Subject: Tethered flapping-wing robots for our flight lab

Hello,

We teach and research insect flight, and we need a small flapping-wing robot that lifts itself off the bench. About 20 a year would cover our courses and experiments. We don't need steering or sensors on board: cameras watch the flights, and each one is a short hop on a tether.

Students will fly it into the walls of the cage, so an ordinary bump must not end the life of its motor. It should fly for an hour in total, in short hops, before anything wears out. It runs indoors, in dry air at room temperature, inside an interlocked cage.

Power comes down two fine wires from the amplifier that we already own, which gives a sine wave from 0 to 1,300 V. The robot may draw 0.45 W. It must lift its own weight and 30 mg more, for the hanging part of the tether and for trim weights. Please keep it under 0.2 g.

With its wings straight out it must measure no more than 45 mm from tip to tip, and stand no taller than 12 mm, to suit our storage trays. Between flights it has to stand upright by itself on a flat launch pad 15 mm square.

Our own workshop will build it. Its trade is cutting and bonding thin sheet with a fine laser. There is one technician, who assembles under a microscope, and there is no budget for moulds or dies. We would like each robot to cost no more than about 600 euros in materials and labour.

Please tell us plainly what you can't promise before a first sample has flown.

Regards,
The flight lab

## Design

**What 0.2 g leaves for a motor**

The robot must carry itself and 30 mg. If I hold it to 160 mg, the wings must lift 0.19 g x 9.81 = 1.9 mN. Each wing gives half of that. If its drag peaks at three times its lift, about 2.8 mN at 7 mm from the stroke axis, the drive must supply about 0.02 mN m against the air, and much more to reverse the wing.

A small rotary motor weighs several hundred milligrams, so it is out. A piezo strip suits the voltage, but it is a brittle ceramic and the students will hit walls. A dielectric elastomer is soft: voltage squeezes thin silicone coats and the sheet grows longer. I take that, wound into a roll.

One roll or two? A silicone sheet of 50 x 9.5 x 0.188 mm weighs about 95 mg. Two would leave 10 mg for everything else. So one roll lies across the robot, tied at its waist, and each end drives one wing. The wings beat together and can't be steered, which the lab accepts.

**The roll**

Seven silicone coats are spun and cured one on another, with six nanotube electrodes between them. This needs no mould but a spin coater, and I must ask whether the workshop has one. The five inner coats are 0.03 mm thick, so the field is 1,300 / 30 = 43 V per micron. I estimate 0.2 N when blocked, to be tested. The electrodes overlap for about 8 mm and make roughly 1.8 nF. Charging that 280 times a second costs ½ x 1.8 nF x 1,300² x 280 = 0.43 W if nothing is recovered. The power limit therefore holds down both the electrode area and the beat rate.

The silicone has to be very soft, 0.18 MPa. Half the roll is then a spring of 0.18 x 9.4 / 4.85 = 0.35 N/mm, and 0.2 N moves it 0.57 mm. At 1 MPa the same force would move it 0.1 mm.

The roll is wound tight on a 2.4 mm mandrel, because air between the turns could spark. As a free column it would bow at about 0.29 N, too near 0.2 N for so soft a tube. A polyester thread round both rails holds its waist, and two short ties draw the thread's strands together.

**From 0.68 mm to 90 degrees**

Each wing should sweep from 42 degrees forward to 48 aft. Pins and bushes at this size would be mostly play, so every pivot is a strip of film between stiff plates. Two such strips, glued face to face over a spacer, form a four-bar. The films lie 0.43 mm apart, and that is the crank: each roll end moves from -0.28 to +0.40 mm for the whole sweep.

The blocked torque is 0.2 N x 0.43 mm = 0.086 mN m. That covers the air, but turning the wing round takes about as much again: I estimate 38 mg mm² for wing and hinge, which at 280 Hz and 45 degrees needs 0.092 mN m. So the wing must run near resonance, with springs doing the reversing. The half roll gives 0.35 x 0.43² = 0.065 mN m per radian, the stroke film 0.063 and the crank film 0.021. Alone with the wing they would ring at about 315 Hz. The moving roll ends and the air bring that down, so I aim at 280 Hz.

The films are biaxially oriented PET, which yields near 3% strain but springs back fully only to about 1.2%. The stroke film is 0.05 mm thick and 1.8 mm free: 0.05 x 0.84 / 3.6 = 1.2% at 48 degrees. With 1.2 mm free it would reach 1.7%, and with 0.2 mm 10%. The drive film is 0.03 mm thick with 0.66 mm free at each joint, and reaches 1.2% too; 0.5 mm would make that 1.5%. Longer films fold more easily: at 1.2 mm wide, the stroke film would give way at 0.17 N. So it is 2.4 mm wide and the drive film 1.4 mm, and they hold 0.34 and 0.32 N against 0.2 N.

The coupler between the drive film's joints would still fold if its input end could wander sideways. Holding it takes 0.2 / 1.16 = 0.17 N/mm, far more than the soft roll gives. A slot in the frame could guide the link, but it would rub at 2 x 0.68 x 280 = 380 mm/s on an edge of thin sheet. Instead a hat-shaped PET strip runs from rail to rail and carries the link on a small yoke. It is soft along the stroke and stiff across it, at an estimated 2.4 N/mm. Nothing slides. The yoke passes the web's opening with 0.3 mm on each side, and the grounded link with 0.17 mm. The coupler's side push, at most 0.2 x tan 29° = 0.11 N, takes about 0.05 mm of that.

**Wings that pitch by themselves**

A second drive for pitch would cost mass. Each wing therefore hangs on a hinge along its span, and air and inertia tilt it. The hinge film is polyurethane, 0.04 mm thick, 2.6 mm wide and 0.2 mm free. At 73 degrees it strains 13%, which urethane takes elastically and PET would not. Its spring is about 0.003 mN m per radian.

The tip lies 12.65 mm from the stroke axis. The membrane is 0.002 mm PET, to keep it light. The skeleton is 0.08 mm thick, with a second ply over the root, the inner spar and the veins' feet only, because mass at the tip costs most.

**What to cut it from**

Carbon laminate would be stiffer for its weight. It also costs more, and it conducts, which I don't want beside 1,300 V. The 600 euros settle it: frame, plates, caps and wing skeletons are all phenolic laminate, flat and laser-cut. The price is a thicker wing and a cap that carries no current, so a bead of silver epoxy has to reach past each cap to the conductive adhesive that joins it to the roll.

The frame is 0.16 mm sheet: two rails 7.2 mm apart, and at each end two posts plugged onto a web. A rear post carrying the whole 0.2 N at mid-height sees about 17 MPa in bending. Phenolic sheet breaks near 100 MPa; its fatigue is still to be worked out.

At 20 a year, with one technician, loose plates 0.35 mm long would be hopeless to handle. The transmissions, hinges and wings are therefore cut as whole sheets, stacked on dowels, pressed flat and freed by a last laser cut. This asks for flat parts with straight-through outlines, and the laser sets every gap. It must hold 0.01 mm; the workshop should confirm that.

**Putting it together**

The bought items are thread, nanotube ink, adhesives and enamelled copper wire 0.07 mm across. The enamel is grade 3, so that the two wires may touch at full voltage. They drop from the caps to the bench, clear of the frame.

Both columns go into the lower rail. The guide strips are potted unstrained, and the top rail closes the frame. The capped roll comes in from the front. Connectors enter from the ends, then the transmissions are glued on with the roll stretched 2%, which flexes the wings 15 degrees forward at rest. Threads, wings and stand follow. A worn transmission is cut off and replaced whole, with its wing.

**Against the brief**

- Span: met, 41.1 mm of 45 with the wings straight out.
- Height: met, about 9.9 mm of 12 over the thread ends.
- Launch pad: met, the stand covers 10.2 x 11 mm of 15 x 15, with the roll 0.3 mm off its middle.
- Mass: to be weighed; I estimate 160 mg.
- Lift with 30 mg: to be tested. I estimate 2.0 mN against 1.9, a thin margin, and the silicone's stiffness may vary by 10%. If it falls short, the wings must grow within the 45 mm.
- Supply: designed for 0 to 1,300 V. The 0.45 W is to be tested; I work out 0.43. Above 1.9 nF the electrodes must shrink.
- Dry room air: suits the materials; the roll's heating is to be measured.
- Bumps: to be tested. The soft roll serves this.
- One hour, or a million beats: to be tested, and my chief doubt. PET springs back fully only to about 1.2%, and the joints reach just that, with nothing to spare. The coupler's force bends them unevenly, so their peak strain must be worked out first; above 1.2% the films must be longer and wider. Whether the films, their glue lines and the silicone last a million beats, only a first sample can show.
- No moulds or dies: met. The guide strips need only a simple form to be heat-set over.
- 600 euros: not costed. Phenolic sheet and the pressed laminates serve it, but materials and the technician's hours, for 20 a year, must be added up before release.

Two weak spots remain. The left cap end is bare and live, so the robot may run only in the interlocked cage. And with no attitude control, it will tip over soon after lift-off. Whether so short a hop will do, the lab must say; if not, it needs damping sails, which aren't in the model yet.

design.py (build123d, millimetres) builds the pieces and their assembly, and ends with product, the parts list, where each made piece names the folder of its shop programs. Its other words: bodies: what moves as one, the first standing still; joins: how the copies of a body hold; joints: a tree, each at 0 in the pose drawn; loops: pins that close a linkage; couples: gears, screws, belts and cables; springs: their two ends; order: each copy with the way it comes from, and how far; show: about six seconds of the product at work; in_place: wound, tied or threaded where it sits; yearly: how many are made in a year; spec: the ratings, loads, sizes and flows of such a product; drives: what moves each axis; tools: tool points with their payload; harnesses: wires and cables with their ends, holds and runs, cut to length. Part 1 of 2:

FILE: design.py
"""Insect-scale flapping module: one rolled soft actuator, two flexure four-bars, two passively pitching wings."""
from math import acos, asin, atan2, cos, degrees, hypot, pi, radians, sin, tan

from build123d import *


YEARLY = 20
SIDES = (1, -1)  # right, left
FACES = (-1, 1)  # front and rear of a laminate

# Stock
CARBON = "phenolic laminate"
GLASS = "phenolic laminate"
POLYIMIDE = "PET"
PET_GRADE, PET_MPA = "biaxially oriented film", 4500  # it yields at about 3%
URETHANE = "cured polyurethane film, Shore 90A"
URETHANE_MPA = 40
FRAME_T = 0.16
PLATE_T = 0.09  # faces of the flexure laminates, and the caps
BOND_T = 0.0125  # sheet adhesive, tacked to each face sheet and cut with it; drawn as a glue line
STROKE_FILM_T = 0.05
DRIVE_FILM_T = 0.03
PITCH_FILM_T = 0.04
SKELETON_T = 0.08
MEMBRANE_T = 0.002
SLOT_W = FRAME_T + 0.04  # with room for glue and a sheet 8% over size
TAB_PLAY = 0.08  # along a slot; slots and teeth need a micromachining laser that holds 0.01

# Stand
BAR_L, FOOT_L, CROSS_W, CROSS_R = 10.2, 11.0, 1.0, 0.3
LEG_X, LEG_W, LEG_H, LEG_TAB = 2.85, 1.2, 1.9, 1.0

# Frame
AXIS_Z = 5.3
FRAME_H = 7.2  # between the rails
RAIL_L, RAIL_W = 15.4, 2.4
PAD_X, PAD_W, PAD_FLAT = 6.05, 3.2, 0.35  # widened rail ends
RAIL_SLOT_X, RAIL_SLOT_W, RAIL_SLOT_R = (0.7, 5.75), 0.8, 0.3
FORK_L, FORK_W, FORK_R, NOTCH_W = 3.4, 0.8, 0.3, 0.32  # the forks that hold the waist thread
POST_X = (6.1, 6.9)
LUG_X, GROUND_LUG_H, END_LUG_H, LUG_R = 7.45, 1.5, 0.7, 0.2
FRONT_TAB_X, REAR_TAB_X = (6.7, 6.9), (6.75, 7.25)
WEB_X = 6.4
WINDOW_W, WINDOW_H, WINDOW_R = 0.8, 5.4, 0.3
PASSAGE_W, PASSAGE_H = 1.1, 2.8  # the window's wider middle, which the input link and its guide pass without touching
WEB_TAB, WEB_TAB_PITCH = 0.9, 2.7  # three into each post
WEB_PEG, WEB_PEG_PITCH = 0.3, 0.9  # two into each rail
GLUE_R, GLUE_EDGE = 0.5, 0.05  # cyanoacrylate fillets at the posts' ends
SMALL_GLUE_R = 0.35  # and at the legs and connectors

# Actuator: one sheet of seven silicone coats, each spun and cured on the last, which seal six electrodes between them
ELASTOMER = "Shore 00-30 platinum silicone and 40:1 encapsulant, blended 5:4"
ELASTOMER_MPA = 0.18  # its modulus, within 10%: this tunes the stroke to the wingbeat
SHEET_L, SHEET_W = 50.0, 9.5  # as cut; its clear margins run under the flares to the caps
PRE_STRAIN = 0.02  # the flat-pressed transmissions, flexed to REST, keep the roll stretched
ACTIVE_L = 8.0  # where the electrodes overlap
ROLL_BORE = 2.4  # the mandrel; wound tight, so that no air between the turns can spark, the roll is 4.3 across
BELLY_H = 4.7  # the actuator's height at its oval middle; the sheet winds only straight, so its seal coat carries the swell
BELLY = (1, 0.72, 0.3, 0)  # share of the swell, at even steps from the middle to each flare
SKIN_T, DIELECTRIC_T = 0.019, 0.03  # the two outer and the five inner coats
ELECTRODES = (-1, 1) * 3  # from the inside out, the end that each reaches: signal on the left, ground on the right
ELECTRODE_T = 0.001
EDGE_INK_T = 0.025  # brushed on each end face of the roll, over the three bared edges
TURN_GAP = 0.005  # drawn between the turns, which cling to each other
HALF_TURNS = 9  # whole ones; the rest of the sheet ends behind
CAP_X, CAP_D = 4.9, 5.1
CAP_TAB_W, CAP_TAB_R = 0.6, 3.05
TAB_DROOP = {1: 50, -1: 25}  # degrees below the front
FLARE_L = 0.9  # clear, insulating adhesive round each end of the roll
COAT_T = 0.02  # the seal coat where it is thinnest, and the edge of the flares
PILOT_T, PILOT_ARM, PILOT_PLAY = 0.25, 0.6, 0.04  # centres the cap in the roll's bore
BEAD_AT, BEAD_R, BEAD_T = 2.65, 0.55, 0.4  # it laps the contact, since a phenolic cap carries no current
DISC_D, DISC_GLUE_W = 3.4, 0.5
CONNECTOR_T, CONNECTOR_TAB = 0.18, 1.0

# Transmission; lengths on the carrier run outboard from the stroke axis
STROKE_X = 7.88
STROKE_H, LINK_H, CONNECTOR_H = 2.4, 1.4, 1.2  # the stroke strip, the drive strip, and the connector, which passes the guide's yoke
STROKE_GAP, CRANK_GAP, INPUT_GAP = 1.8, 0.66, 0.66  # these keep the films within 1.2% strain
COUPLER_L = 0.5
INPUT_L = 0.35  # its lap on the connector, outboard of the guide's yoke
SPACER_T = FRAME_T
HEEL, ARM_TIP, ARM_LOW, ARM_NOSE = 1.23, 3.05, -0.28, 0.08
REST, STROKE = -15, (-42, 48)  # degrees aft of the actuator's axis

# Flexure guide, behind the front post: a hat-shaped strip from rail to rail carries each input link, stiff fore and aft and soft along the stroke
GUIDE_T, GUIDE_ROOT_W, GUIDE_W = STROKE_FILM_T, 1.0, 0.5  # it tapers from each rail to its fold
GUIDE_Z = 0.85  # its short legs, above and below the actuator's axis
FOLD_R, WRAP_R = 0.2, 1.5 * GUIDE_T  # heat-set bends, at mid-film: between its legs, and round the yoke
GUIDE_BOND = 0.02  # glue line round the yoke, and beside the anchors and the strip's ends
ANCHOR_L, ANCHOR_T = 0.6, PILOT_T

# Pitch hinge; points are (outboard of its origin, above the pitch axis)
HINGE_X, PITCH_DROP = 0.55, 0.5  # its origin, outboard of the stroke axis and under the actuator's
PITCH, PITCH_LIMIT = 61, 73  # amplitude in flight, and the widest swing
HINGE_IN, HINGE_OUT, PITCH_GAP = 0.9, 3.5, 0.2
UPPER_LEAF = [(HINGE_OUT, 0.31), (2.7, 0.31), (1.6, 0.85), (HEEL - HINGE_X, 0.85), (HEEL - HINGE_X, 0.22), (HINGE_IN, 0.22)]
ROOT_IN, ROOT_LOW = 2.4, -1.05
LEAF_LOW = -0.93  # behind the wing root
LOWER_LEAF = [(HINGE_IN, -0.3), (ROOT_IN, -0.75), (2.7, LEAF_LOW), (HINGE_OUT, LEAF_LOW)]
TEETH = [(ROOT_IN, -0.55), (2.62, -0.55), (2.62, -0.8), (2.85, -0.8), (2.85, -0.3), (3.1, -0.3), (3.1, -0.8), (3.33, -0.8), (3.33, -0.55)]
KEY_PLAY = 0.025  # round the teeth

# Wing, in the same coordinates
SPAR_ROOT, SPAR_STRAIGHT, SPAR_RISE = (3.65, 0.37), 4.9, 9
RIM = [(6.2, 27), (1.05, 114), (5.4, 13), (11.0, 20), (5.2, 36)]  # radius and angle of each arc, round the tip
SPAR_TIP_W, SPAR_TAPER = 0.06, 1.0  # the spar widens toward its root by this angle
VEIN_W, VEIN_TIP_W, ROOT_VEIN_W = 0.11, 0.05, 0.08
SPAR_END, ROOT_VEIN_END = 0.2, -2.75
VEINS, VEIN_L, VEIN_DROOP = [(7.5, 0.9), (4.6, -0.18)], 4.6, 38
FORKS, BLEND_R = [(5.2, 0.4), (7.55, 0.8), (7.7, 0.85), (4.6, -0.27), (4.7, -0.17)], 0.12  # inside corners between spar, truss and veins
DOUBLER = [(ROOT_IN, ROOT_LOW), (5.4, ROOT_LOW), (9.0, 1.4), (ROOT_IN, 1.4)]  # the second ply covers the skeleton inside this line
TRUSS = [(3.56, -0.55), SPAR_ROOT, (5.3, 0.5), (3.85, ROOT_LOW), (ROOT_IN, ROOT_LOW)]
TRUSS_HOLES = [[(4.02, 0.24), (4.88, 0.38), (4.46, -0.03)], [(4.0, 0.04), (3.92, -0.7), (4.33, -0.17)]]
TRUSS_R = 0.05

# Threads and leads
THREAD_D, THREAD_BEND = 0.28, 0.17
TIE_Y, TIE_Z, TIE_NOSE = 1.0, 2.7, 0.23  # where the ties pinch the waist thread
UPPER_TIE_W, UPPER_TIE_TILT = 2.0, 5
LOWER_TIE_W, LOWER_TIE_TILT = 1.2, -3
KNOT_R, KNOT_D, KNOT_PITCH = 0.2, 0.26, 0.22  # the turns of a knot, drawn tight
FRAY_D, FRAY_L = 0.42, 0.25
WAIST_TAILS = [(-0.3, 0.6, 4.35), (0.12, -0.6, 4.45)]
UPPER_TAILS = [(1.35, 1.7, 2.5), (-0.8, 2.0, 3.0)]
LOWER_TAILS = [(-1.7, -0.7, -2.7), (1.55, -0.5, -3.3)]
LEAD_D = 0.07  # 0.05 of copper in grade 3 enamel (IEC 60317), so that the two leads may touch at full voltage
# Each lead drops from its bead to the floor and trails off under the left wing's sweep
LEAD_EXIT = {1: (BEAD_T / 2, 0, 0), -1: (0, 0, -BEAD_R)}  # from the bead's middle
LEAD_WAYS = {1: [(5.8, -1.8, 3.2), (6.0, -2.6, 1.2), (5.5, 1.0, 1.1), (3.5, 7.0, 0.6), (-3.0, 9.5, 0.2), (-10.0, 6.5, 0.1), (-15.0, 12.0, 0.1), (-21.6, 26.0, 0.1)],
             -1: [(-4.9, -2.6, 0.3), (-7.5, -2.2, 0.1), (-12.0, 1.5, 0.1), (-15.5, 10.0, 0.1), (-22.4, 26.0, 0.1)]}
LEAD_L = {1: 48, -1: 38}

# Drive. The stroke is resonant: half of the coated roll, the three flexures and the guide are the spring that swings each wing.
VOLTS, HERTZ, BLOCKED_N, PEAK_A = 1300, 280, 0.2, 0.0023

# Sizes that follow
SHEET_T = 2 * SKIN_T + (len(ELECTRODES) - 1) * DIELECTRIC_T
ROLL_L = SHEET_W * (1 + PRE_STRAIN)  # as fitted
MARGIN = (SHEET_W - ACTIVE_L) / 2  # 0.75 of cured silicone from each electrode to the other pole, and to the sheet's ends
CONTACT_T = CAP_X - ROLL_L / 2 - EDGE_INK_T  # 0.03: the caps seat on the roll
FACE_T = BOND_T + PLATE_T
STROKE_STRIP_T, DRIVE_STRIP_T, HINGE_T = (film + 2 * FACE_T for film in (STROKE_FILM_T, DRIVE_FILM_T, PITCH_FILM_T))
STRIP_GAP = SPACER_T + 2 * BOND_T
CRANK = (STROKE_STRIP_T + DRIVE_STRIP_T) / 2 + STRIP_GAP  # film to film: 0.43, or 2,300 rad/m
COUPLER = COUPLER_L + (CRANK_GAP + INPUT_GAP) / 2
INPUT_Y = (CONNECTOR_T + DRIVE_FILM_T) / 2 + BOND_T
STROKE_Y = INPUT_Y + CRANK
POST_Y = STROKE_Y + (STROKE_STRIP_T + FRAME_T) / 2
HINGE_Y = -(STROKE_STRIP_T + HINGE_T) / 2  # on the carrier's front face
GROUND_X = WEB_X + FRAME_T / 2  # the ground link stops on the web
CRANK_X = STROKE_GAP / 2  # carrier, spacer and crank plates begin in line
CRANK_LEAD = CRANK_X - CRANK_GAP / 2  # of the crank flexure's middle, outboard of the stroke axis
GROUND_L = STROKE_X - STROKE_GAP / 2 - GROUND_X
LINK_L = HEEL - CRANK_X
WEB_W = 2 * POST_Y - FRAME_T  # between the posts
GUIDE_X, SHORT_LEG = POST_X[0] + GUIDE_T / 2, POST_X[1] - POST_X[0] - GUIDE_T  # the guide strip keeps within the front post's width
YOKE_X, YOKE_H = POST_X[0] + GUIDE_T + GUIDE_BOND, 2 * (GUIDE_Z - GUIDE_BOND) - GUIDE_T
ANCHOR_Z, GUIDE_END = FRAME_H / 2 - ANCHOR_T, (FRAME_H - TAB_PLAY) / 2  # from the actuator's axis
ANCHOR_SLOT, ANCHOR_SLOT_X = (SLOT_W, GUIDE_ROOT_W + 2 * GUIDE_BOND), POST_X[1] - GROUND_X  # and its outboard wall, from the web
DISC_X = CAP_X + PLATE_T
KEY_SLOT = (CONNECTOR_T + SLOT_W - FRAME_T, CONNECTOR_TAB + TAB_PLAY)  # for the connector's tab
YOKE_SLOT = (KEY_SLOT[0], CONNECTOR_H + TAB_PLAY)  # for its shank
RAIL_Z = (AXIS_Z - FRAME_H / 2 - FRAME_T, AXIS_Z + FRAME_H / 2)
STAND_Y = (FRAME_T - RAIL_SLOT_W) / 2  # the legs lie on the front wall of the rail's slots
TURN_PITCH = SHEET_T + TURN_GAP
TURN_RADII = [(ROLL_BORE + k * TURN_PITCH) / 2 for k in range(HALF_TURNS + 1)]
WOUND_L = sum(pi * (r + SHEET_T / 2) for r in TURN_RADII[:-1])
TURN_ANGLES = [180] * HALF_TURNS + [degrees((SHEET_L - WOUND_L) / (TURN_RADII[-1] + SHEET_T / 2))]
TURN_CENTRES = [Vector(-TURN_PITCH / 2 * (k % 2), 0) for k in range(HALF_TURNS + 1)]
COAT_R = TURN_RADII[-2] + SHEET_T + COAT_T
FLARE_X = CAP_X - CONTACT_T - FLARE_L  # where the seal coat meets each flare


def polar(radius, angle):
    return Vector(radius * cos(radians(angle)), radius * sin(radians(angle)))


def four_bar(stroke):
    """For a stroke angle: x of the input flexure, and the coupler's angle."""
    pin = Vector(STROKE_X, STROKE_Y) + polar(CRANK_LEAD, stroke) + polar(CRANK, stroke - 90)
    lean = asin((pin.Y - INPUT_Y) / COUPLER)
    return pin.X - COUPLER * cos(lean), degrees(lean)


INPUT_X, LEAN = four_bar(REST)
TRAVEL = [four_bar(angle)[0] - INPUT_X for angle in STROKE]  # of each cap
CONNECTOR_END = INPUT_X - INPUT_GAP / 2
# Each film as it sits: its thickness, its height, its bonded lengths, and the gap and angle of the flexure between each two
STROKE_FILM = (STROKE_FILM_T, STROKE_H, [GROUND_L, LINK_L], [(STROKE_GAP, REST)])
DRIVE_FILM = (DRIVE_FILM_T, LINK_H, [INPUT_L, COUPLER_L, LINK_L], [(INPUT_GAP, LEAN), (CRANK_GAP, REST - LEAN)])


def flexure_radius(gap, angle):
    return gap / 2 / tan(radians(abs(angle)) / 2)


def band(x0, x1, height):
    """Corners of a rectangle from x0 to x1, centred on y = 0."""
    return [(x0, -height / 2), (x1, -height / 2), (x1, height / 2), (x0, height / 2)]


def outline(points):
    with BuildSketch() as sketch:
        with BuildLine():
            Polyline(points, close=True)
        make_face()
    return sketch.sketch


def plate(points, thickness):
    with BuildPart() as part:
        extrude(outline(points), amount=thickness, dir=(0, 0, 1))
    return part.part


CARRIER = [(CRANK_X, -STROKE_H / 2), (HEEL, -STROKE_H / 2), (HEEL, ARM_LOW), (ARM_TIP, ARM_LOW),
           (ARM_TIP, ARM_LOW + ARM_NOSE), (HEEL, LINK_H / 2), (HEEL, STROKE_H / 2), (CRANK_X, STROKE_H / 2)]
UPPER = [(HINGE_IN, PITCH_GAP / 2), (HINGE_OUT, PITCH_GAP / 2), *UPPER_LEAF]
LOWER = [(HINGE_OUT, -PITCH_GAP / 2), (HINGE_IN, -PITCH_GAP / 2), *LOWER_LEAF]


# Frame and stand

def make_rail():
    with BuildPart() as rail:
        with BuildSketch() as plan:
            Polygon(band(0, PAD_X, RAIL_W), align=None)
            Polygon(band(PAD_X, PAD_X + PAD_FLAT, PAD_W), align=None)
            with BuildLine():
                nose = ThreePointArc((PAD_X + PAD_FLAT, -PAD_W / 2), (RAIL_L / 2, 0), (PAD_X + PAD_FLAT, PAD_W / 2))
                Line(nose @ 1, nose @ 0)
            make_face()
            with Locations((sum(RAIL_SLOT_X) / 2, 0)):
                RectangleRounded(RAIL_SLOT_X[1] - RAIL_SLOT_X[0], RAIL_SLOT_W, RAIL_SLOT_R, mode=Mode.SUBTRACT)
            for (x0, x1), y in ((FRONT_TAB_X, -POST_Y), (REAR_TAB_X, POST_Y)):
                with Locations(((x0 + x1) / 2, y)):
                    Rectangle(x1 - x0 + TAB_PLAY, SLOT_W, mode=Mode.SUBTRACT)
            with Locations((WEB_X, 0)), GridLocations(0, WEB_PEG_PITCH, 1, 2):
                Rectangle(SLOT_W, WEB_PEG + TAB_PLAY, mode=Mode.SUBTRACT)
            mirror(about=Plane.YZ)
            Rectangle(FORK_W, FORK_L)
            fillet(plan.face().outer_wire().vertices().sort_by_distance((0, 0, 0))[:4], FORK_R)
            with GridLocations(0, FORK_L, 1, 2):
                Rectangle(NOTCH_W, FORK_L - RAIL_W, mode=Mode.SUBTRACT)
        extrude(amount=FRAME_T)
    return rail.part


def make_front_post():
    with BuildPart() as post:
        with BuildSketch():
            Polygon(band(*POST_X, FRAME_H), align=None)
            Polygon(band(*FRONT_TAB_X, FRAME_H + 2 * FRAME_T), align=None)
            with Locations((WEB_X, 0)), GridLocations(0, WEB_TAB_PITCH, 1, 3):
                Rectangle(SLOT_W, WEB_TAB + TAB_PLAY, mode=Mode.SUBTRACT)
        extrude(amount=FRAME_T)
    return post.part


def make_rear_post():
    """Its middle lug grounds the four-bar; the end lugs brace it on the rails."""
    with BuildPart() as post:
        with BuildSketch():
            Polygon(band(POST_X[0], LUG_X, FRAME_H), align=None)
            Polygon(band(*REAR_TAB_X, FRAME_H + 2 * FRAME_T), align=None)
            bay = (FRAME_H - GROUND_LUG_H) / 2 - END_LUG_H
            with Locations((LUG_X, 0)), GridLocations(0, GROUND_LUG_H + bay, 1, 2):
                RectangleRounded(2 * (LUG_X - POST_X[1]), bay, LUG_R, mode=Mode.SUBTRACT)
            with Locations((WEB_X, 0)), GridLocations(0, WEB_TAB_PITCH, 1, 3):
                Rectangle(SLOT_W, WEB_TAB + TAB_PLAY, mode=Mode.SUBTRACT)
        extrude(amount=FRAME_T)
    return post.part


def make_web():
    """Joins the two posts into an I-section; the input link passes freely through its window."""
    with BuildPart() as web:
        with BuildSketch():
            Rectangle(WEB_W, FRAME_H)
            with GridLocations(0, WEB_TAB_PITCH, 1, 3):
                Rectangle(2 * POST_Y + FRAME_T, WEB_TAB)
            with GridLocations(WEB_PEG_PITCH, 0, 2, 1):
                Rectangle(WEB_PEG, FRAME_H + 2 * FRAME_T)
            RectangleRounded(WINDOW_W, WINDOW_H, WINDOW_R, mode=Mode.SUBTRACT)
            RectangleRounded(PASSAGE_W, PASSAGE_H, WINDOW_R, mode=Mode.SUBTRACT)
        extrude(amount=FRAME_T)
    return web.part


def make_stand_cross():
    with BuildPart() as cross:
        with BuildSketch() as arms:
            Rectangle(BAR_L, CROSS_W)
            Rectangle(CROSS_W, FOOT_L)
            fillet(arms.vertices().sort_by_distance((0, 0, 0))[:4], CROSS_R)
            with PolarLocations(LEG_X, 4):
                Rectangle(LEG_TAB + TAB_PLAY, SLOT_W, mode=Mode.SUBTRACT)
        extrude(amount=FRAME_T)
    return cross.part


def make_stand_leg():
    with BuildPart() as leg:
        with BuildSketch():
            Rectangle(LEG_W, LEG_H, align=(Align.CENTER, Align.MIN))
            Rectangle(LEG_TAB, FRAME_T, align=(Align.CENTER, Align.MAX))
        extrude(amount=FRAME_T)
    return leg.part


def glue_fillet(size, length):
    """Cyanoacrylate as it cures in a square corner along x."""
    with BuildPart() as glue:
        with BuildSketch(Plane.YZ):
            Rectangle(size, size, align=Align.MIN)
            with Locations((size, size)):
                Circle(size - GLUE_EDGE, mode=Mode.SUBTRACT)
        extrude(amount=length / 2, both=True)
    return glue.part


def make_post_fillet():
    return glue_fillet(GLUE_R, POST_X[1] - POST_X[0])


def make_leg_fillet():
    return glue_fillet(SMALL_GLUE_R, LEG_W)


def make_connector_fillet():
    return glue_fillet(SMALL_GLUE_R, CONNECTOR_H)


# Actuator

def turn_arc(k, out, trim=0):
    """Centre, radius, start and sweep of half turn k, so far out from the sheet's inner face; trim comes off the sheet's two ends."""
    short = degrees(trim / (TURN_RADII[k] + SHEET_T / 2))
    start = (0 if k % 2 else 180) + short * (k == 0)
    return TURN_CENTRES[k], TURN_RADII[k] + out, start, TURN_ANGLES[k] - short * (k in (0, HALF_TURNS))


def spiral(out, thickness, trim=0):
    """The section of one layer of the wound sheet."""
    with BuildSketch() as section:
        with BuildLine():
            ends = []
            for face in (out, out + thickness):
                arcs = []
                for k in range(HALF_TURNS + 1):
                    arcs.append(CenterArc(*turn_arc(k, face, trim)))
                ends.append((arcs[0] @ 0, arcs[-1] @ 1))
            for inner, outer in zip(*ends):
                Line(inner, outer)
        make_face()
    return section.sketch


def pole(side):
    """Three electrodes, joined at their own end of the roll and buried on their other three edges."""
    coats = [spiral(SKIN_T + k * DIELECTRIC_T - ELECTRODE_T / 2, ELECTRODE_T, MARGIN) for k, end in enumerate(ELECTRODES) if end == side]
    end_face, section = Pos(0, 0, side * ROLL_L / 2), spiral(0, SHEET_T)
    with BuildPart() as electrodes:
        extrude(end_face * section, amount=EDGE_INK_T, dir=(0, 0, side))
        for coat in coats:
            extrude(end_face * coat, amount=ROLL_L - MARGIN, dir=(0, 0, -side))
    return electrodes.part


def make_roll():
    section = spiral(0, SHEET_T)
    with BuildPart() as roll:
        extrude(section, amount=ROLL_L / 2, both=True)
    return roll.part


def roll_outline():
    """The roll's section out to its last turn, with the step at the sheet's end."""
    with BuildSketch() as section:
        with BuildLine():
            centre, radius, start, _ = turn_arc(HALF_TURNS - 2, SHEET_T)
            under = CenterArc(centre, radius, start + TURN_ANGLES[-1], 180 - TURN_ANGLES[-1])
            CenterArc(*turn_arc(HALF_TURNS - 1, SHEET_T))
            last = CenterArc(*turn_arc(HALF_TURNS, SHEET_T))
            Line(last @ 1, under @ 0)
        make_face()
    return section.sketch


def make_seal_coat():
    """Soft silicone, brushed on the wound roll and cured. It locks the last turn, fills its step and keeps the waist thread off the thin skin."""
    roll, steps = roll_outline(), len(BELLY) - 1
    with BuildPart() as coat:
        for k in range(-steps, steps + 1):
            with BuildSketch(Plane.XY.offset(FLARE_X * k / steps)):
                Ellipse(COAT_R + (BELLY_H / 2 - COAT_R) * BELLY[abs(k)], COAT_R, rotation=-90)
        loft()
        extrude(roll, amount=ROLL_L / 2, both=True, mode=Mode.SUBTRACT)
    return coat.part


def make_signal_electrodes():
    return pole(-1)


def make_ground_electrodes():
    return pole(1)


def make_contact():
    """Conductive adhesive, spread on the cap and cured under a weight: it bonds three electrodes, and touches only the roll's end face."""
    with BuildPart() as contact:
        with BuildSketch():
            Circle(CAP_D / 2)
            Circle(ROLL_BORE / 2, mode=Mode.SUBTRACT)
        extrude(amount=-CONTACT_T)
    return contact.part


def make_right_flare():
    """Insulating adhesive as cured: it covers the contact from the roll's skin to the cap's rim."""
    roll, end = roll_outline(), FLARE_X + FLARE_L
    with BuildPart() as flare:
        with BuildSketch(Plane.XZ):
            with BuildLine():
                Polyline((CAP_D / 2, end), (ROLL_BORE / 2, end), (ROLL_BORE / 2, FLARE_X), (COAT_R, FLARE_X))
                TangentArc((COAT_R, FLARE_X), (CAP_D / 2, end), tangent=(0, 1))
            make_face()
        revolve(axis=Axis.Z)
        extrude(roll, amount=end, dir=(0, 0, 1), mode=Mode.SUBTRACT)
    return flare.part


def make_left_flare():
    right = make_right_flare()
    with BuildPart() as flare:
        mirror(right, about=Plane.XY)
    return flare.part


def make_cap():
    with BuildPart() as cap:
        with BuildSketch():
            Circle(CAP_D / 2)
            Polygon(band(0, CAP_TAB_R, CAP_TAB_W), align=None)
            Circle(hypot(*KEY_SLOT) / 2, mode=Mode.SUBTRACT)
        extrude(amount=PLATE_T)
    return cap.part


def make_pilot():
    """Enters the roll's bore, and takes the end of the connector's tab."""
    with BuildPart() as pilot:
        with BuildSketch():
            Rectangle(ROLL_BORE, PILOT_ARM)
            Rectangle(PILOT_ARM, ROLL_BORE)
            Circle((ROLL_BORE - PILOT_PLAY) / 2, mode=Mode.INTERSECT)
            Rectangle(*KEY_SLOT, mode=Mode.SUBTRACT)
        extrude(amount=PILOT_T)
    return pilot.part


def make_silver_bead():
    """Silver epoxy round the cap's tab; it takes the lead and reaches the contact."""
    cap, contact = make_cap(), make_contact()
    with BuildPart() as bead:
        with BuildSketch(Plane.XZ):
            with Locations((BEAD_AT, PLATE_T / 2)):
                SlotOverall(2 * BEAD_R, BEAD_T)
                Rectangle(BEAD_R, BEAD_T, align=(Align.MIN, Align.CENTER), mode=Mode.INTERSECT)
        revolve(axis=Axis((BEAD_AT, 0, 0), (0, 0, 1)))
        add([cap, contact], mode=Mode.SUBTRACT)
        Cylinder(CAP_D / 2, BEAD_T, align=(Align.CENTER, Align.CENTER, Align.MAX), mode=Mode.SUBTRACT)
    return bead.part


def make_connector_disc():
    with BuildPart() as disc:
        with BuildSketch():
            Circle(DISC_D / 2)
            Rectangle(*KEY_SLOT, mode=Mode.SUBTRACT)
        extrude(amount=FRAME_T)
    return disc.part


def make_disc_fillet():
    """The glue that blends the disc's rim into the cap."""
    with BuildPart() as glue:
        with BuildSketch(Plane.XZ):
            with Locations((DISC_D / 2, 0)):
                Polygon((0, 0), (DISC_GLUE_W, 0), (GLUE_EDGE, FRAME_T), (0, FRAME_T), align=None)
        revolve(axis=Axis.Z)
    return glue.part


def make_connector():
    """Pushes the four-bar, and insulates it from the live cap. Its shoulder stops on the disc, and it ends flush with the input plate."""
    with BuildPart() as connector:
        with BuildSketch():
            Polygon(band(FRAME_T, CONNECTOR_END - DISC_X, CONNECTOR_H), align=None)
            Polygon(band(-PLATE_T - PILOT_T, FRAME_T, CONNECTOR_TAB), align=None)  # through disc, cap and pilot
        extrude(amount=CONNECTOR_T)
    return connector.part


# Flexure guide

def make_guide_strip():
    """Its long legs swing with the stroke and take the coupler's side force on edge; its short legs give as the long ones draw up."""
    with BuildPart() as strip:
        with BuildSketch(Plane.XZ):
            with BuildLine():
                ends = []
                for out in (-GUIDE_T / 2, GUIDE_T / 2):
                    upper = [(SHORT_LEG + out, GUIDE_END), (SHORT_LEG + out, GUIDE_Z - out), (out, GUIDE_Z - out)]
                    corners, radii = upper + [(x, -z) for x, z in upper[::-1]], [FOLD_R + out, WRAP_R - out]
                    FilletPolyline(corners, radius=radii + radii[::-1])
                    ends.append((corners[0], corners[-1]))
                for inboard, outboard in zip(*ends):
                    Line(inboard, outboard)
            make_face()
        extrude(amount=GUIDE_ROOT_W / 2, both=True)
        with BuildSketch(Plane.YZ):
            widths = [(GUIDE_W, 0), (GUIDE_W, GUIDE_Z + FOLD_R), (GUIDE_ROOT_W, ANCHOR_Z), (GUIDE_ROOT_W, GUIDE_END)]
            Polygon([(width / 2, z) for width, z in widths] + [(-width / 2, z) for width, z in widths[::-1]], align=None)
            mirror(about=Plane.XZ)
            Rectangle(*YOKE_SLOT, mode=Mode.SUBTRACT)
        extrude(amount=SHORT_LEG + GUIDE_T, both=True, mode=Mode.INTERSECT)
    return strip.part


def make_guide_anchor():
    """Seats on a rail, against the web and between the posts. The strip's end lies on the outboard wall of its slot."""
    with BuildPart() as anchor:
        with BuildSketch():
            Polygon(band(0, ANCHOR_L, WEB_W - 2 * GUIDE_BOND), align=None)
            with Locations((ANCHOR_SLOT_X, 0)):
                Rectangle(*ANCHOR_SLOT, align=(Align.MAX, Align.CENTER), mode=Mode.SUBTRACT)
        extrude(amount=ANCHOR_T)
    return anchor.part


def make_guide_potting():
    """Epoxy as cured: it fills the anchor's slot and bonds the strip's end in it."""
    with BuildPart() as potting:
        with Locations((ANCHOR_SLOT_X, 0)):
            on_wall = (Align.MAX, Align.CENTER, Align.MIN)
            Box(*ANCHOR_SLOT, ANCHOR_T, align=on_wall)
            Box(GUIDE_T, GUIDE_ROOT_W, GUIDE_END - ANCHOR_Z, align=on_wall, mode=Mode.SUBTRACT)
    return potting.part


def make_guide_yoke():
    """The guide strip wraps round it, and the connector is glued through both."""
    with BuildPart() as yoke:
        with BuildSketch():
            Rectangle(GUIDE_W, YOKE_H)
            Rectangle(*YOKE_SLOT, mode=Mode.SUBTRACT)
        extrude(amount=FRAME_T)
    return yoke.part


# Transmission: one flat laminate of two flexure strips and a spacer. Its whole sheets are slotted and stacked on dowels.
# Each strip is pressed by itself, then both with the spacer, and the laminate is cut free: the laser sets every gap and link,
# and no plate is ever handled alone.

def make_ground_plate():
    return plate(band(0, GROUND_L, STROKE_H), PLATE_T)


def make_input_plate():
    return plate(band(0, INPUT_L, LINK_H), PLATE_T)


def make_coupler_plate():
    return plate(band(0, COUPLER_L, LINK_H), PLATE_T)


def make_link_plate():
    """A face of the crank, at the outer end of the drive strip."""
    return plate(band(0, LINK_L, LINK_H), PLATE_T)


def make_carrier_plate():
    return plate(CARRIER, PLATE_T)


def make_spacer():
    """Sets the crank's length between the two strips."""
    return plate(band(0, LINK_L, LINK_H), SPACER_T)


def flexed_film(thickness, height, lengths, flexures):
    """An upright strip of film: flat as made, and drawn as the roll's pre-strain flexes it between its bonded lengths."""
    with BuildPart() as film:
        with BuildSketch():
            with BuildLine():
                ends = []
                for face in FACES:
                    start = Vector(0, face * thickness / 2)
                    edge = Line(start, start + Vector(lengths[0], 0))
                    for length, (gap, angle) in zip(lengths[1:], flexures):
                        edge = JernArc(edge @ 1, edge % 1, flexure_radius(gap, angle) + face * thickness / 2, angle)
                        edge = Line(edge @ 1, edge @ 1 + (edge % 1) * length)
                    ends.append((start, edge @ 1))
                for front, rear in zip(*ends):
                    Line(front, rear)
            make_face()
        extrude(amount=height / 2, both=True)
    return film.part


def make_stroke_film():
    """It runs on to the carrier's tip, so that the two carrier plates bend as one."""
    strip, arm = flexed_film(*STROKE_FILM), outline(CARRIER)
    with BuildPart() as film:
        add(strip)
        with BuildSketch(Pos(STROKE_X - GROUND_X, 0, 0) * Rot(0, 0, REST) * Plane.XZ.location):
            add(arm)
        extrude(amount=STROKE_FILM_T / 2, both=True)
    return film.part


def make_left_stroke_film():
    right = make_stroke_film()
    with BuildPart() as film:
        mirror(right, about=Plane.XY)
    return film.part


def make_drive_film():
    return flexed_film(*DRIVE_FILM)


# Pitch hinge and wing: two more laminates, pinned, pressed and cut free in the same way

def make_upper_leaf():
    return plate(UPPER, PLATE_T)


def make_lower_leaf():
    return plate(LOWER, PLATE_T)


def make_pitch_film():
    return plate(UPPER_LEAF + LOWER_LEAF, PITCH_FILM_T)


def key_pocket():
    return offset(outline(TEETH + TRUSS), KEY_PLAY, kind=Kind.INTERSECTION)


def make_key_leaf():
    """The lower leaf's front face, notched for the teeth of the wing root."""
    pocket = key_pocket()
    with BuildPart() as leaf:
        with BuildSketch():
            Polygon(LOWER, align=None)
            add(pocket, mode=Mode.SUBTRACT)
        extrude(amount=PLATE_T)
    return leaf.part


def planform(inset=0.0):
    """The wing outboard of its root, with the rim set in by inset."""
    with BuildSketch() as wing:
        with BuildLine():
            start = Vector(SPAR_ROOT) + polar(inset, SPAR_RISE - 90)
            edge = PolarLine(start, SPAR_STRAIGHT, SPAR_RISE)
            for radius, angle in RIM:
                edge = JernArc(edge @ 1, edge % 1, radius - inset, -angle)
            TangentArc(edge @ 1, (ROOT_IN + inset, ROOT_LOW), tangent=edge % 1)
            Polyline((ROOT_IN + inset, ROOT_LOW), (start.X, ROOT_LOW), start)
        make_face()
    return wing.sketch


def venation():
    """The outline of root, truss, spar and veins."""
    whole, root = planform(), outline(TEETH + TRUSS)
    span = whole.bounding_box().max.X
    inside_spar = planform(SPAR_TIP_W).rotate(Axis((span, SPAR_END, 0), (0, 0, 1)), SPAR_TAPER)
    inside_root_vein = planform(ROOT_VEIN_W)
    with BuildSketch() as spar:
        with Locations((0, SPAR_END)):
            Rectangle(2 * span, span, align=Align.MIN)
        add(inside_spar, mode=Mode.SUBTRACT)
    with BuildSketch() as root_vein:
        with Locations((0, ROOT_VEIN_END)):
            Rectangle(span / 2, ROOT_LOW - ROOT_VEIN_END, align=Align.MIN)
        add(inside_root_vein, mode=Mode.SUBTRACT)
    with BuildSketch() as holes:
        for corners in TRUSS_HOLES:
            Polygon(corners, align=None)
        fillet(holes.vertices(), TRUSS_R)
    with BuildSketch() as veins:
        add([spar.sketch, root_vein.sketch])
        with Locations([Location(start, -VEIN_DROOP) for start in VEINS]):
            Polygon((0, -VEIN_W / 2), (VEIN_L, -VEIN_TIP_W / 2), (VEIN_L, VEIN_TIP_W / 2), (0, VEIN_W / 2), align=None)
        add(whole, mode=Mode.INTERSECT)
        add(root)
        fillet([veins.vertices().sort_by_distance(fork)[0] for fork in FORKS], BLEND_R)
        add(holes.sketch, mode=Mode.SUBTRACT)
    return veins.sketch


def make_wing_skeleton():
    veins = venation()
    with BuildPart() as skeleton:
        extrude(veins, amount=SKELETON_T, dir=(0, 0, 1))
    return skeleton.part


def make_wing_doubler():
    """The second ply: it deepens the root, the inner spar and the veins' feet, and leaves the tip light."""
    veins = venation()
    with BuildPart() as doubler:
        with BuildSketch():
            add(veins)
            Polygon(DOUBLER, align=None, mode=Mode.INTERSECT)
        extrude(amount=SKELETON_T)
    return doubler.part


def make_membrane():
    whole = planform()
    with BuildPart() as membrane:
        with BuildSketch():
            add(whole)
            with Locations((ROOT_IN, ROOT_LOW)):
                Rectangle(SPAR_ROOT[0] - ROOT_IN, LEAF_LOW - KEY_PLAY - ROOT_LOW, align=Align.MIN)
        extrude(amount=MEMBRANE_T)
    return membrane.part


# Threads, about the middle of the roll

def cord(points, radii, close=False):
    with BuildPart() as thread:
        with BuildLine() as way:
            FilletPolyline(points, radius=radii, close=close)
        path = way.wire()
        with BuildSketch(Plane(path @ 0, z_dir=path % 0)):
            Circle(THREAD_D / 2)
        sweep(path=path)
    return thread.part


def knotted(loop, at, along, tails):
    """A loop of thread with the two turns of its knot, and the two cut ends, which fray."""
    with BuildPart() as thread:
        add(loop)
        with Locations(Plane(at, z_dir=along)), Locations((0, 0, -KNOT_PITCH / 2), (0, 0, KNOT_PITCH / 2)):
            Torus(KNOT_R, KNOT_D / 2)
        for tip in tails:
            run = Vector(tip) - Vector(at)
            with BuildSketch(Plane(at, z_dir=run).location * Plane.XZ.location):
                Polygon((0, KNOT_R), (KNOT_D / 3, KNOT_R), (THREAD_D / 2, 2 * KNOT_R), (THREAD_D / 2, run.length - FRAY_L),
                        (FRAY_D / 2, run.length), (0, run.length), align=None)
            revolve(axis=Axis(at, run))
    return thread.part


def make_waist_thread():
    """Runs round both rails, and presses on the roll's front and back between the two ties."""
    y, z = (RAIL_W + THREAD_D) / 2, FRAME_H / 2 + FRAME_T + THREAD_D / 2
    flank = (BELLY_H / 2) ** 2 / COAT_R  # the oval's radius at its front and back
    hug, beyond = flank + THREAD_D / 2, flank - COAT_R
    wrap = atan2(TIE_Z, TIE_Y + beyond) - acos(hug / hypot(TIE_Y + beyond, TIE_Z))
    rear = [(y, z), (TIE_Y, TIE_Z), (hug / cos(wrap) - beyond, 0), (TIE_Y, -TIE_Z), (y, -z)]
    corners = [(0, a, b) for a, b in rear] + [(0, -a, b) for a, b in rear[::-1]]
    loop = cord(corners, [THREAD_BEND, THREAD_D, hug, THREAD_D, THREAD_BEND] * 2, close=True)
    return knotted(loop, (0, 0, z + KNOT_R), (0, 1, 0), WAIST_TAILS)


def tie(half_width, z, tilt, knot_side, tails):
    """A short loop that draws the two strands of the waist thread together."""
    y = TIE_Y + THREAD_D
    right = [(TIE_NOSE, -y), (half_width, 0), (TIE_NOSE, y)]
    corners = [(a, b, z + b * tan(radians(tilt))) for a, b in right + [(-a, b) for a, b in right[::-1]]]
    loop = cord(corners, [THREAD_D, TIE_Y + THREAD_D, THREAD_D] * 2, close=True)
    return knotted(loop, (0, knot_side * (y + KNOT_R), z + knot_side * y * tan(radians(tilt))), (1, 0, 0), tails)


def make_upper_tie():
    return tie(UPPER_TIE_W / 2, TURN_CENTRES[0].Y + TIE_Z, UPPER_TIE_TILT, 1, UPPER_TAILS)


def make_lower_tie():
    return tie(LOWER_TIE_W / 2, TURN_CENTRES[0].Y - TIE_Z, LOWER_TIE_TILT, -1, LOWER_TAILS)


# Placing

def link(side, x, y, angle=0, z=AXIS_Z):
    """The frame of a link at x outboard and y aft, swept aft by angle."""
    return Pos(side * x, y, z) * Rot(0, 0, side * angle)


def upright(side, thickness, x=0, y=0):
    """Stands a flat piece up with its x outboard and its middle plane at y."""
    return Pos(side * x, y, 0) * Rot(0, 0, 90 - 90 * side) * Rot(90, 0, 0) * Pos(0, 0, -thickness / 2)


def carrier(side):
    return link(side, STROKE_X, STROKE_Y, REST)


def hinge(side):
    return carrier(side) * Pos(side * HINGE_X, HINGE_Y, -PITCH_DROP)


def on_axis(side, x, droop=0):
    """A round piece on the actuator's axis: its z outboard, its x toward the front and droop degrees down."""
    return Plane((side * x, 0, AXIS_Z), x_dir=(0, -cos(radians(droop)), -sin(radians(droop))), z_dir=(side, 0, 0)).location


def in_corner(x, y, z, aft, up):
    """Lays a fillet in a corner that opens aft (1) or forward (-1), and up (1) or down (-1)."""
    return Pos(x, y, z) * Rot(degrees(atan2(up, aft)) - 45, 0, 0)


ANCHORS = [Pos(0, 0, AXIS_Z) * Rot(90 - 90 * up, 0, 90 - 90 * side) * Pos(GROUND_X, 0, ANCHOR_Z) for side in SIDES for up in (-1, 1)]
LINKS = {side: {
    "ground": link(side, GROUND_X, STROKE_Y),
    "input": link(side, CONNECTOR_END - INPUT_L, INPUT_Y),
    "coupler": link(side, INPUT_X, INPUT_Y, LEAN) * Pos(side * INPUT_GAP / 2, 0, 0),
    "crank": carrier(side) * Pos(side * CRANK_X, -CRANK, 0),
    "carrier": carrier(side),
    "hinge": hinge(side)} for side in SIDES}
CORES = {"ground": STROKE_FILM_T, "carrier": STROKE_FILM_T, "hinge": PITCH_FILM_T,
         **dict.fromkeys(("input", "coupler", "crank"), DRIVE_FILM_T)}


def layer(*names, faces=FACES, thickness=PLATE_T, under=BOND_T):
    """Places on the faces of these links' films, over a bond line, on both sides of the robot."""
    return [LINKS[side][name] * upright(side, thickness, y=face * (under + (thickness + CORES[name]) / 2))
            for side in SIDES for name in names for face in faces]


# One side of the robot: its bodies, joins, joints and steps

RAILS = ("Rail-1", "Rail-2")
ROLL, COAT = "Roll-1", "Seal coat-1"


def put(copy, way, travel=3):
    return {"put": [copy], "from": list(way), "travel": travel}


def pour(copy):
    return {"put": [copy], "in_place": "poured"}

def half(side):
    n, word = (1, "right") if side > 0 else (2, "left")
    stroke_film = "Stroke film-1" if side > 0 else "Left stroke film-1"
    drive_film, pitch_film = f"Drive film-{n}", f"Pitch film-{n}"
    contact, cap, bead, disc, connector = f"{word.title()} contact-1", f"Cap-{n}", f"Silver bead-{n}", f"Connector disc-{n}", f"Connector-{n}"
    web, front_post, rear_post, leg = f"Web-{n}", f"Front post-{n}", f"Rear post-{n}", f"Stand leg-{n}"
    spacer, skeleton, doubler, membrane = f"Spacer-{n}", f"Wing skeleton-{n}", f"Wing doubler-{n}", f"Membrane-{n}"
    electrodes = "Ground electrodes-1" if side > 0 else "Signal electrodes-1"
    pilot, flare, disc_fillet, leg_fillet = f"Pilot-{n}", f"{word.title()} flare-1", f"Disc fillet-{n}", f"Leg fillet-{n}"
    corners = {f"Post fillet-{k}": corner for k, corner in enumerate([(post, rail) for post in (front_post, rear_post) for rail in RAILS], 4 * n - 3)}

    def way(angle):
        return [side * cos(radians(angle)), sin(radians(angle)), 0]

    def pair(name, k):
        return [f"{name}-{2 * k - 1}", f"{name}-{2 * k}"]

    # Each link: the plate in front of its film, then the one behind it; the connector is the input link's front face
    ground, pusher = pair("Ground plate", n), [connector, f"Input plate-{n}"]
    coupler, crank = pair("Coupler plate", n), pair("Link plate", n)
    arm, upper, lower = pair("Carrier plate", n), pair("Upper leaf", n), [f"Key leaf-{n}", f"Lower leaf-{n}"]
    guide, yoke, anchors, pottings = f"Guide strip-{n}", f"Guide yoke-{n}", pair("Guide anchor", n), pair("Guide potting", n)
    laminates = {stroke_film: [(ground, 0), (arm, REST)], drive_film: [(pusher, 0), (coupler, LEAN), (crank, REST)],
                 pitch_film: [(upper, REST), (lower, REST)]}

    def lay_up(film):
        return [{"put": [film]}] + [put(copy, way(angle + 90 * face)) for faces, angle in laminates[film]
                                    for face, copy in zip(FACES, faces) if copy != connector]

    pin = carrier(side) * Pos(side * CRANK_LEAD, -CRANK, 0)
    leans = [four_bar(angle)[1] - LEAN for angle in range(STROKE[0], STROKE[1] + 1)]
    return {
        "bodies": {f"{word} end": [electrodes, contact, flare, pilot, cap, bead, disc, disc_fillet, *pair("Connector fillet", n), *pusher, guide, yoke],
                   f"{word} coupler": coupler,
                   f"{word} carrier": [stroke_film, drive_film, spacer, *crank, *arm, *upper],
                   f"{word} wing": [pitch_film, skeleton, doubler, membrane, *lower]},
        "glued": [
            *[(film, copy) for film, links in laminates.items() for faces, _ in links for copy in faces],
            ground, pusher, coupler, arm, upper, lower,  # each pair is one glued laminate, with its film between
            *[(web, other) for other in (front_post, rear_post, *RAILS)],
            *[(glue, copy) for glue, corner in corners.items() for copy in corner],  # it also wicks round the posts' tabs
            (leg, "Stand cross-1"), (leg_fillet, leg), (leg_fillet, RAILS[0]),
            (ROLL, flare), (electrodes, contact), (contact, cap), (cap, bead), (contact, bead), (contact, flare), (cap, pilot), (cap, disc), (cap, disc_fillet),
            (disc, connector),
            (connector, yoke), (yoke, guide), *zip(pottings, anchors), *zip(anchors, RAILS), *[(web, anchor) for anchor in anchors],
            *[(glue, copy) for glue in pair("Connector fillet", n) for copy in (disc, connector)],
            (rear_post, ground[1]), (crank[1], spacer), (spacer, arm[0]), (arm[0], upper[1]),
            (lower[0], skeleton), (lower[1], skeleton), (skeleton, doubler), (skeleton, membrane)],
        "joints": [
            # Half of the roll stretches and the guide strip bends: the input link runs straight, and nothing rubs
            {"name": f"{word} end", "type": "slide", "on": "frame", "moves": f"{word} end", "at": [side * WEB_X, 0, AXIS_Z], "axis": way(0),
             "range": TRAVEL},
            {"name": f"{word} input", "type": "hinge", "on": f"{word} end", "moves": f"{word} coupler", "at": [side * INPUT_X, INPUT_Y, AXIS_Z],
             "axis": [0, 0, side], "range": [min(leans), max(leans)], "flexes": drive_film},
            {"name": f"{word} stroke", "type": "hinge", "on": "frame", "moves": f"{word} carrier", "at": list(carrier(side).position),
             "axis": [0, 0, side], "range": [angle - REST for angle in STROKE], "flexes": stroke_film},
            {"name": f"{word} pitch", "type": "hinge", "on": f"{word} carrier", "moves": f"{word} wing",
             "at": list((hinge(side) * Pos(side * (HINGE_IN + HINGE_OUT) / 2, 0, 0)).position), "axis": list(polar(1, side * REST)),
             "range": [-PITCH_LIMIT, PITCH_LIMIT], "flexes": pitch_film, "holds_by": "load"}],
        # The loop's pin is the drive film's second flexure
        "loops": [{"between": [f"{word} coupler", f"{word} carrier"], "at": list(pin.position), "axis": [0, 0, 1], "flexes": drive_film}],
        # The guide strip is a double leaf spring without preload: its middle goes with the link, and both ends are potted in the frame's anchors
        "springs": [{"copy": guide, "from": ["frame", [side * (GUIDE_X + SHORT_LEG), 0, AXIS_Z + GUIDE_END]],
                     "to": [f"{word} end", [side * GUIDE_X, 0, AXIS_Z + GUIDE_Z - WRAP_R]]}],
        "column": [{"group": f"{word} column", "steps": [{"put": [web]}, put(front_post, way(-90)), put(rear_post, way(90))]},
                   put(f"@{word} column", (0, 0, 1))],
        "corners": [pour(glue) for glue in corners],
        # The strip goes into the web's passage and drops into the lower anchor; it is potted unstrained, before the top rail closes the frame
        "guide": [put(anchors[0], way(0)),
                  {"group": f"{word} guide", "steps": [{"put": [guide]}, put(yoke, way(0))]},
                  {"put": [f"@{word} guide"], "path": [[0, 0, ANCHOR_T], [3 * side, 0, 0]]}, pour(pottings[0]),
                  put(anchors[1], (0, 0, 1)), pour(pottings[1])],
        "leg": [pour(leg_fillet)],
        # A blade of connector stock, passed through both caps and the bore, keeps their slots in line until the contacts have cured
        "capping": [{"group": f"{word} cap", "steps": [{"put": [cap]}, put(pilot, way(180)), put(disc, way(0)), pour(disc_fillet), pour(contact)]},
                    put(f"@{word} cap", way(0)), pour(flare), pour(bead)],
        # A shim in the input flexure's gap, against the coupler, sets the connector's end while its glue cures; the yoke is glued to it last
        "transmission": [put(connector, way(0), 4), *map(pour, pair("Connector fillet", n)),
                         {"group": f"{word} drive strip", "steps": lay_up(drive_film)},
                         {"group": f"{word} transmission", "steps": lay_up(stroke_film) + [put(spacer, way(REST - 90)), put(f"@{word} drive strip", way(REST - 90))]},
                         put(f"@{word} transmission", way(0))],
        "wing": [{"group": f"{word} wing", "steps": [{"put": [skeleton]}, put(doubler, way(REST - 90)), put(membrane, way(REST + 90))]},
                 {"group": f"{word} hinge", "steps": lay_up(pitch_film) + [put(f"@{word} wing", way(REST - 90))]},
                 put(f"@{word} hinge", way(REST))]}


def both(key):
    return [item for side in SIDES for item in half(side)[key]]


def lead(side, word, net):
    """One wire of the tether. It hangs from its cap alone, clear of the frame, and goes on to the bench."""
    start = (on_axis(side, CAP_X, TAB_DROOP[side]) * Pos(BEAD_AT, 0, PLATE_T / 2)).position + Vector(LEAD_EXIT[side])
    way = [start, *map(Vector, LEAD_WAYS[side])]
    for _ in range(2):  # eases the corners into curves
        way = [way[0], *[a + (b - a) * share for a, b in zip(way, way[1:]) for share in (0.25, 0.75)][1:-1], way[-1]]
    return {"name": f"{net} lead",
            "ends": {"cap": {"on": f"Silver bead-{SIDES.index(side) + 1}", "by": "mould", "at": list(start), "out": list(Vector(LEAD_EXIT[side]).normalized())},
                     "bench": {"by": "open", "body": f"{word} end", "at": list(way[-1]), "out": list((way[-2] - way[-1]).normalized())}},
            "runs": [{"via": ["cap", LEAD_L[side], *map(list, way[1:-1]), "bench"], "dressed": True}],
            "cables": [{"kind": "1x0.002 red enamelled copper wire, grade 3", "d": LEAD_D, "from": "cap", "to": "bench", "cores": [[net, "1", "1", "red", PEAK_A]]}]}


def made(material, finish, *names, **words):
    return {name: {"folder": name.lower().replace(" ", "_"), "material": material, "finish": finish, **words} for name in names}


def beat(travel, pitch, seconds):
    return {"move": {"right end": travel, "right pitch": pitch, "left pitch": pitch}, "seconds": seconds}


if __name__ == "__main__":
    middle = Pos(0, 0, AXIS_Z)
    along_x = middle * Plane.YZ.location
    assembly = Compound(children=[
        *[Pos(0, 0, z) * make_rail() for z in RAIL_Z],  # Rail
        *[middle * upright(side, FRAME_T, y=-POST_Y) * make_front_post() for side in SIDES],  # Front post
        *[middle * upright(side, FRAME_T, y=POST_Y) * make_rear_post() for side in SIDES],  # Rear post
        *[on_axis(side, WEB_X - FRAME_T / 2) * make_web() for side in SIDES],  # Web
        Pos(0, STAND_Y, 0) * make_stand_cross(),  # Stand cross-1
        *[Pos(0, STAND_Y, FRAME_T) * upright(side, FRAME_T, LEG_X) * make_stand_leg() for side in SIDES],  # Stand leg
        *[in_corner(side * sum(POST_X) / 2, face * (POST_Y + FRAME_T / 2), AXIS_Z - up * FRAME_H / 2, face, up) * make_post_fillet()
          for side in SIDES for face in FACES for up in (1, -1)],  # Post fillet
        *[in_corner(side * LEG_X, -RAIL_SLOT_W / 2, RAIL_Z[0], -1, -1) * make_leg_fillet() for side in SIDES],  # Leg fillet
        along_x * make_roll(),  # Roll-1
        along_x * make_seal_coat(),  # Seal coat-1
        along_x * make_signal_electrodes(),  # Signal electrodes-1
        along_x * make_ground_electrodes(),  # Ground electrodes-1
        on_axis(1, CAP_X) * make_contact(),  # Right contact-1
        on_axis(-1, CAP_X) * make_contact(),  # Left contact-1
        along_x * make_right_flare(),  # Right flare-1
        along_x * make_left_flare(),  # Left flare-1
        *[on_axis(side, CAP_X - PILOT_T) * make_pilot() for side in SIDES],  # Pilot
        *[on_axis(side, CAP_X, TAB_DROOP[side]) * make_cap() for side in SIDES],  # Cap
        *[on_axis(side, CAP_X, TAB_DROOP[side]) * make_silver_bead() for side in SIDES],  # Silver bead
        *[on_axis(side, DISC_X) * make_connector_disc() for side in SIDES],  # Connector disc
        *[on_axis(side, DISC_X) * make_disc_fillet() for side in SIDES],  # Disc fillet
        *[middle * upright(side, CONNECTOR_T, DISC_X) * make_connector() for side in SIDES],  # Connector
        *[on_axis(side, DISC_X + FRAME_T, 90) * in_corner(0, face * CONNECTOR_T / 2, 0, face, 1) * make_connector_fillet()
          for side in SIDES for face in FACES],  # Connector fillet
        *[on_axis(side, YOKE_X) * make_guide_yoke() for side in SIDES],  # Guide yoke
        *[middle * Rot(0, 0, 90 - 90 * side) * Pos(GUIDE_X, 0, 0) * make_guide_strip() for side in SIDES],  # Guide strip
        *[place * make_guide_anchor() for place in ANCHORS],  # Guide anchor
        *[place * make_guide_potting() for place in ANCHORS],  # Guide potting
        LINKS[1]["ground"] * make_stroke_film(),  # Stroke film-1
        LINKS[-1]["ground"] * Rot(0, 180, 0) * make_left_stroke_film(),  # Left stroke film-1
        *[LINKS[side]["input"] * Rot(0, 90 - 90 * side, 0) * make_drive_film() for side in SIDES],  # Drive film
        *[place * make_ground_plate() for place in layer("ground")],  # Ground plate
        *[place * make_input_plate() for place in layer("input", faces=[1])],  # Input plate
        *[place * make_coupler_plate() for place in layer("coupler")],  # Coupler plate
        *[place * make_link_plate() for place in layer("crank")],  # Link plate
        *[place * make_carrier_plate() for place in layer("carrier")],  # Carrier plate
        *[carrier(side) * upright(side, SPACER_T, CRANK_X, -(STROKE_STRIP_T + STRIP_GAP) / 2) * make_spacer() for side in SIDES],  # Spacer
        *[hinge(side) * upright(side, PITCH_FILM_T) * make_pitch_film() for side in SIDES],  # Pitch film
        *[place * make_upper_leaf() for place in layer("hinge")],  # Upper leaf
        *[place * make_lower_leaf() for place in layer("hinge", faces=[1])],  # Lower leaf
        *[place * make_key_leaf() for place in layer("hinge", faces=[-1])],  # Key leaf
        *[place * make_wing_skeleton() for place in layer("hinge", faces=[-1], thickness=SKELETON_T)],  # Wing skeleton
        *[place * make_wing_doubler() for place in layer("hinge", faces=[-1], thickness=SKELETON_T, under=BOND_T + SKELETON_T)],  # Wing doubler
        *[place * make_membrane() for place in layer("hinge", faces=[-1], thickness=MEMBRANE_T, under=BOND_T - MEMBRANE_T)],  # Membrane
        middle * make_waist_thread(),  # Waist thread-1
        middle * make_upper_tie(),  # Upper tie-1
        middle * make_lower_tie(),  # Lower tie-1
    ])

MID_TRAVEL = four_bar(sum(STROKE) / 2)[0] - INPUT_X
product = {
    "name": "Soft-actuator flapping-wing microrobot",
    "yearly": YEARLY,
    "pieces": {
        **made(CARBON, "#262423 plastic", "Rail", "Front post", "Rear post", "Web", "Stand cross", "Stand leg", "Cap", "Pilot", "Connector disc",
               "Guide anchor", "Guide yoke"),
        **made(CARBON, "#161616 plastic", "Ground plate", "Input plate", "Coupler plate", "Link plate", "Carrier plate", "Spacer",
               "Upper leaf", "Lower leaf", "Key leaf"),
        **made(CARBON, "#3d3420 plastic", "Wing skeleton", "Wing doubler"),
        **made(GLASS, "#dccbb4 plastic", "Connector"),
        **made(POLYIMIDE, "#c08a28 plastic", "Stroke film", "Left stroke film", "Drive film", flexible=True, grade=PET_GRADE, modulus_mpa=PET_MPA),
        **made("rubber", "#ecd25a plastic", "Pitch film", flexible=True, grade=URETHANE, modulus_mpa=URETHANE_MPA),
        **made("PET", "clear", "Guide strip", flexible=True, grade=PET_GRADE, modulus_mpa=PET_MPA),
        **made("PET", "clear", "Membrane"),
        **made("silicone", "#0e0f16 plastic", "Roll", grade=ELASTOMER, modulus_mpa=ELASTOMER_MPA),
        # Only the ink is bought: each electrode is stamped through a mask onto a cured coat, and the next coat cures through it.
        **{f"{net} electrodes": {"bought": f"conductive carbon nanotube ink, three {net.lower()} coats", "finish": "#0e0f16 plastic",
                                 "material": "felt", "grams": 0.0003} for net in ("Signal", "Ground")},
        "Right contact": {"bought": "liquid conductive carbon resin adhesive, ground end", "finish": "#4a423c plastic", "material": "resin", "grams": 0.0007},
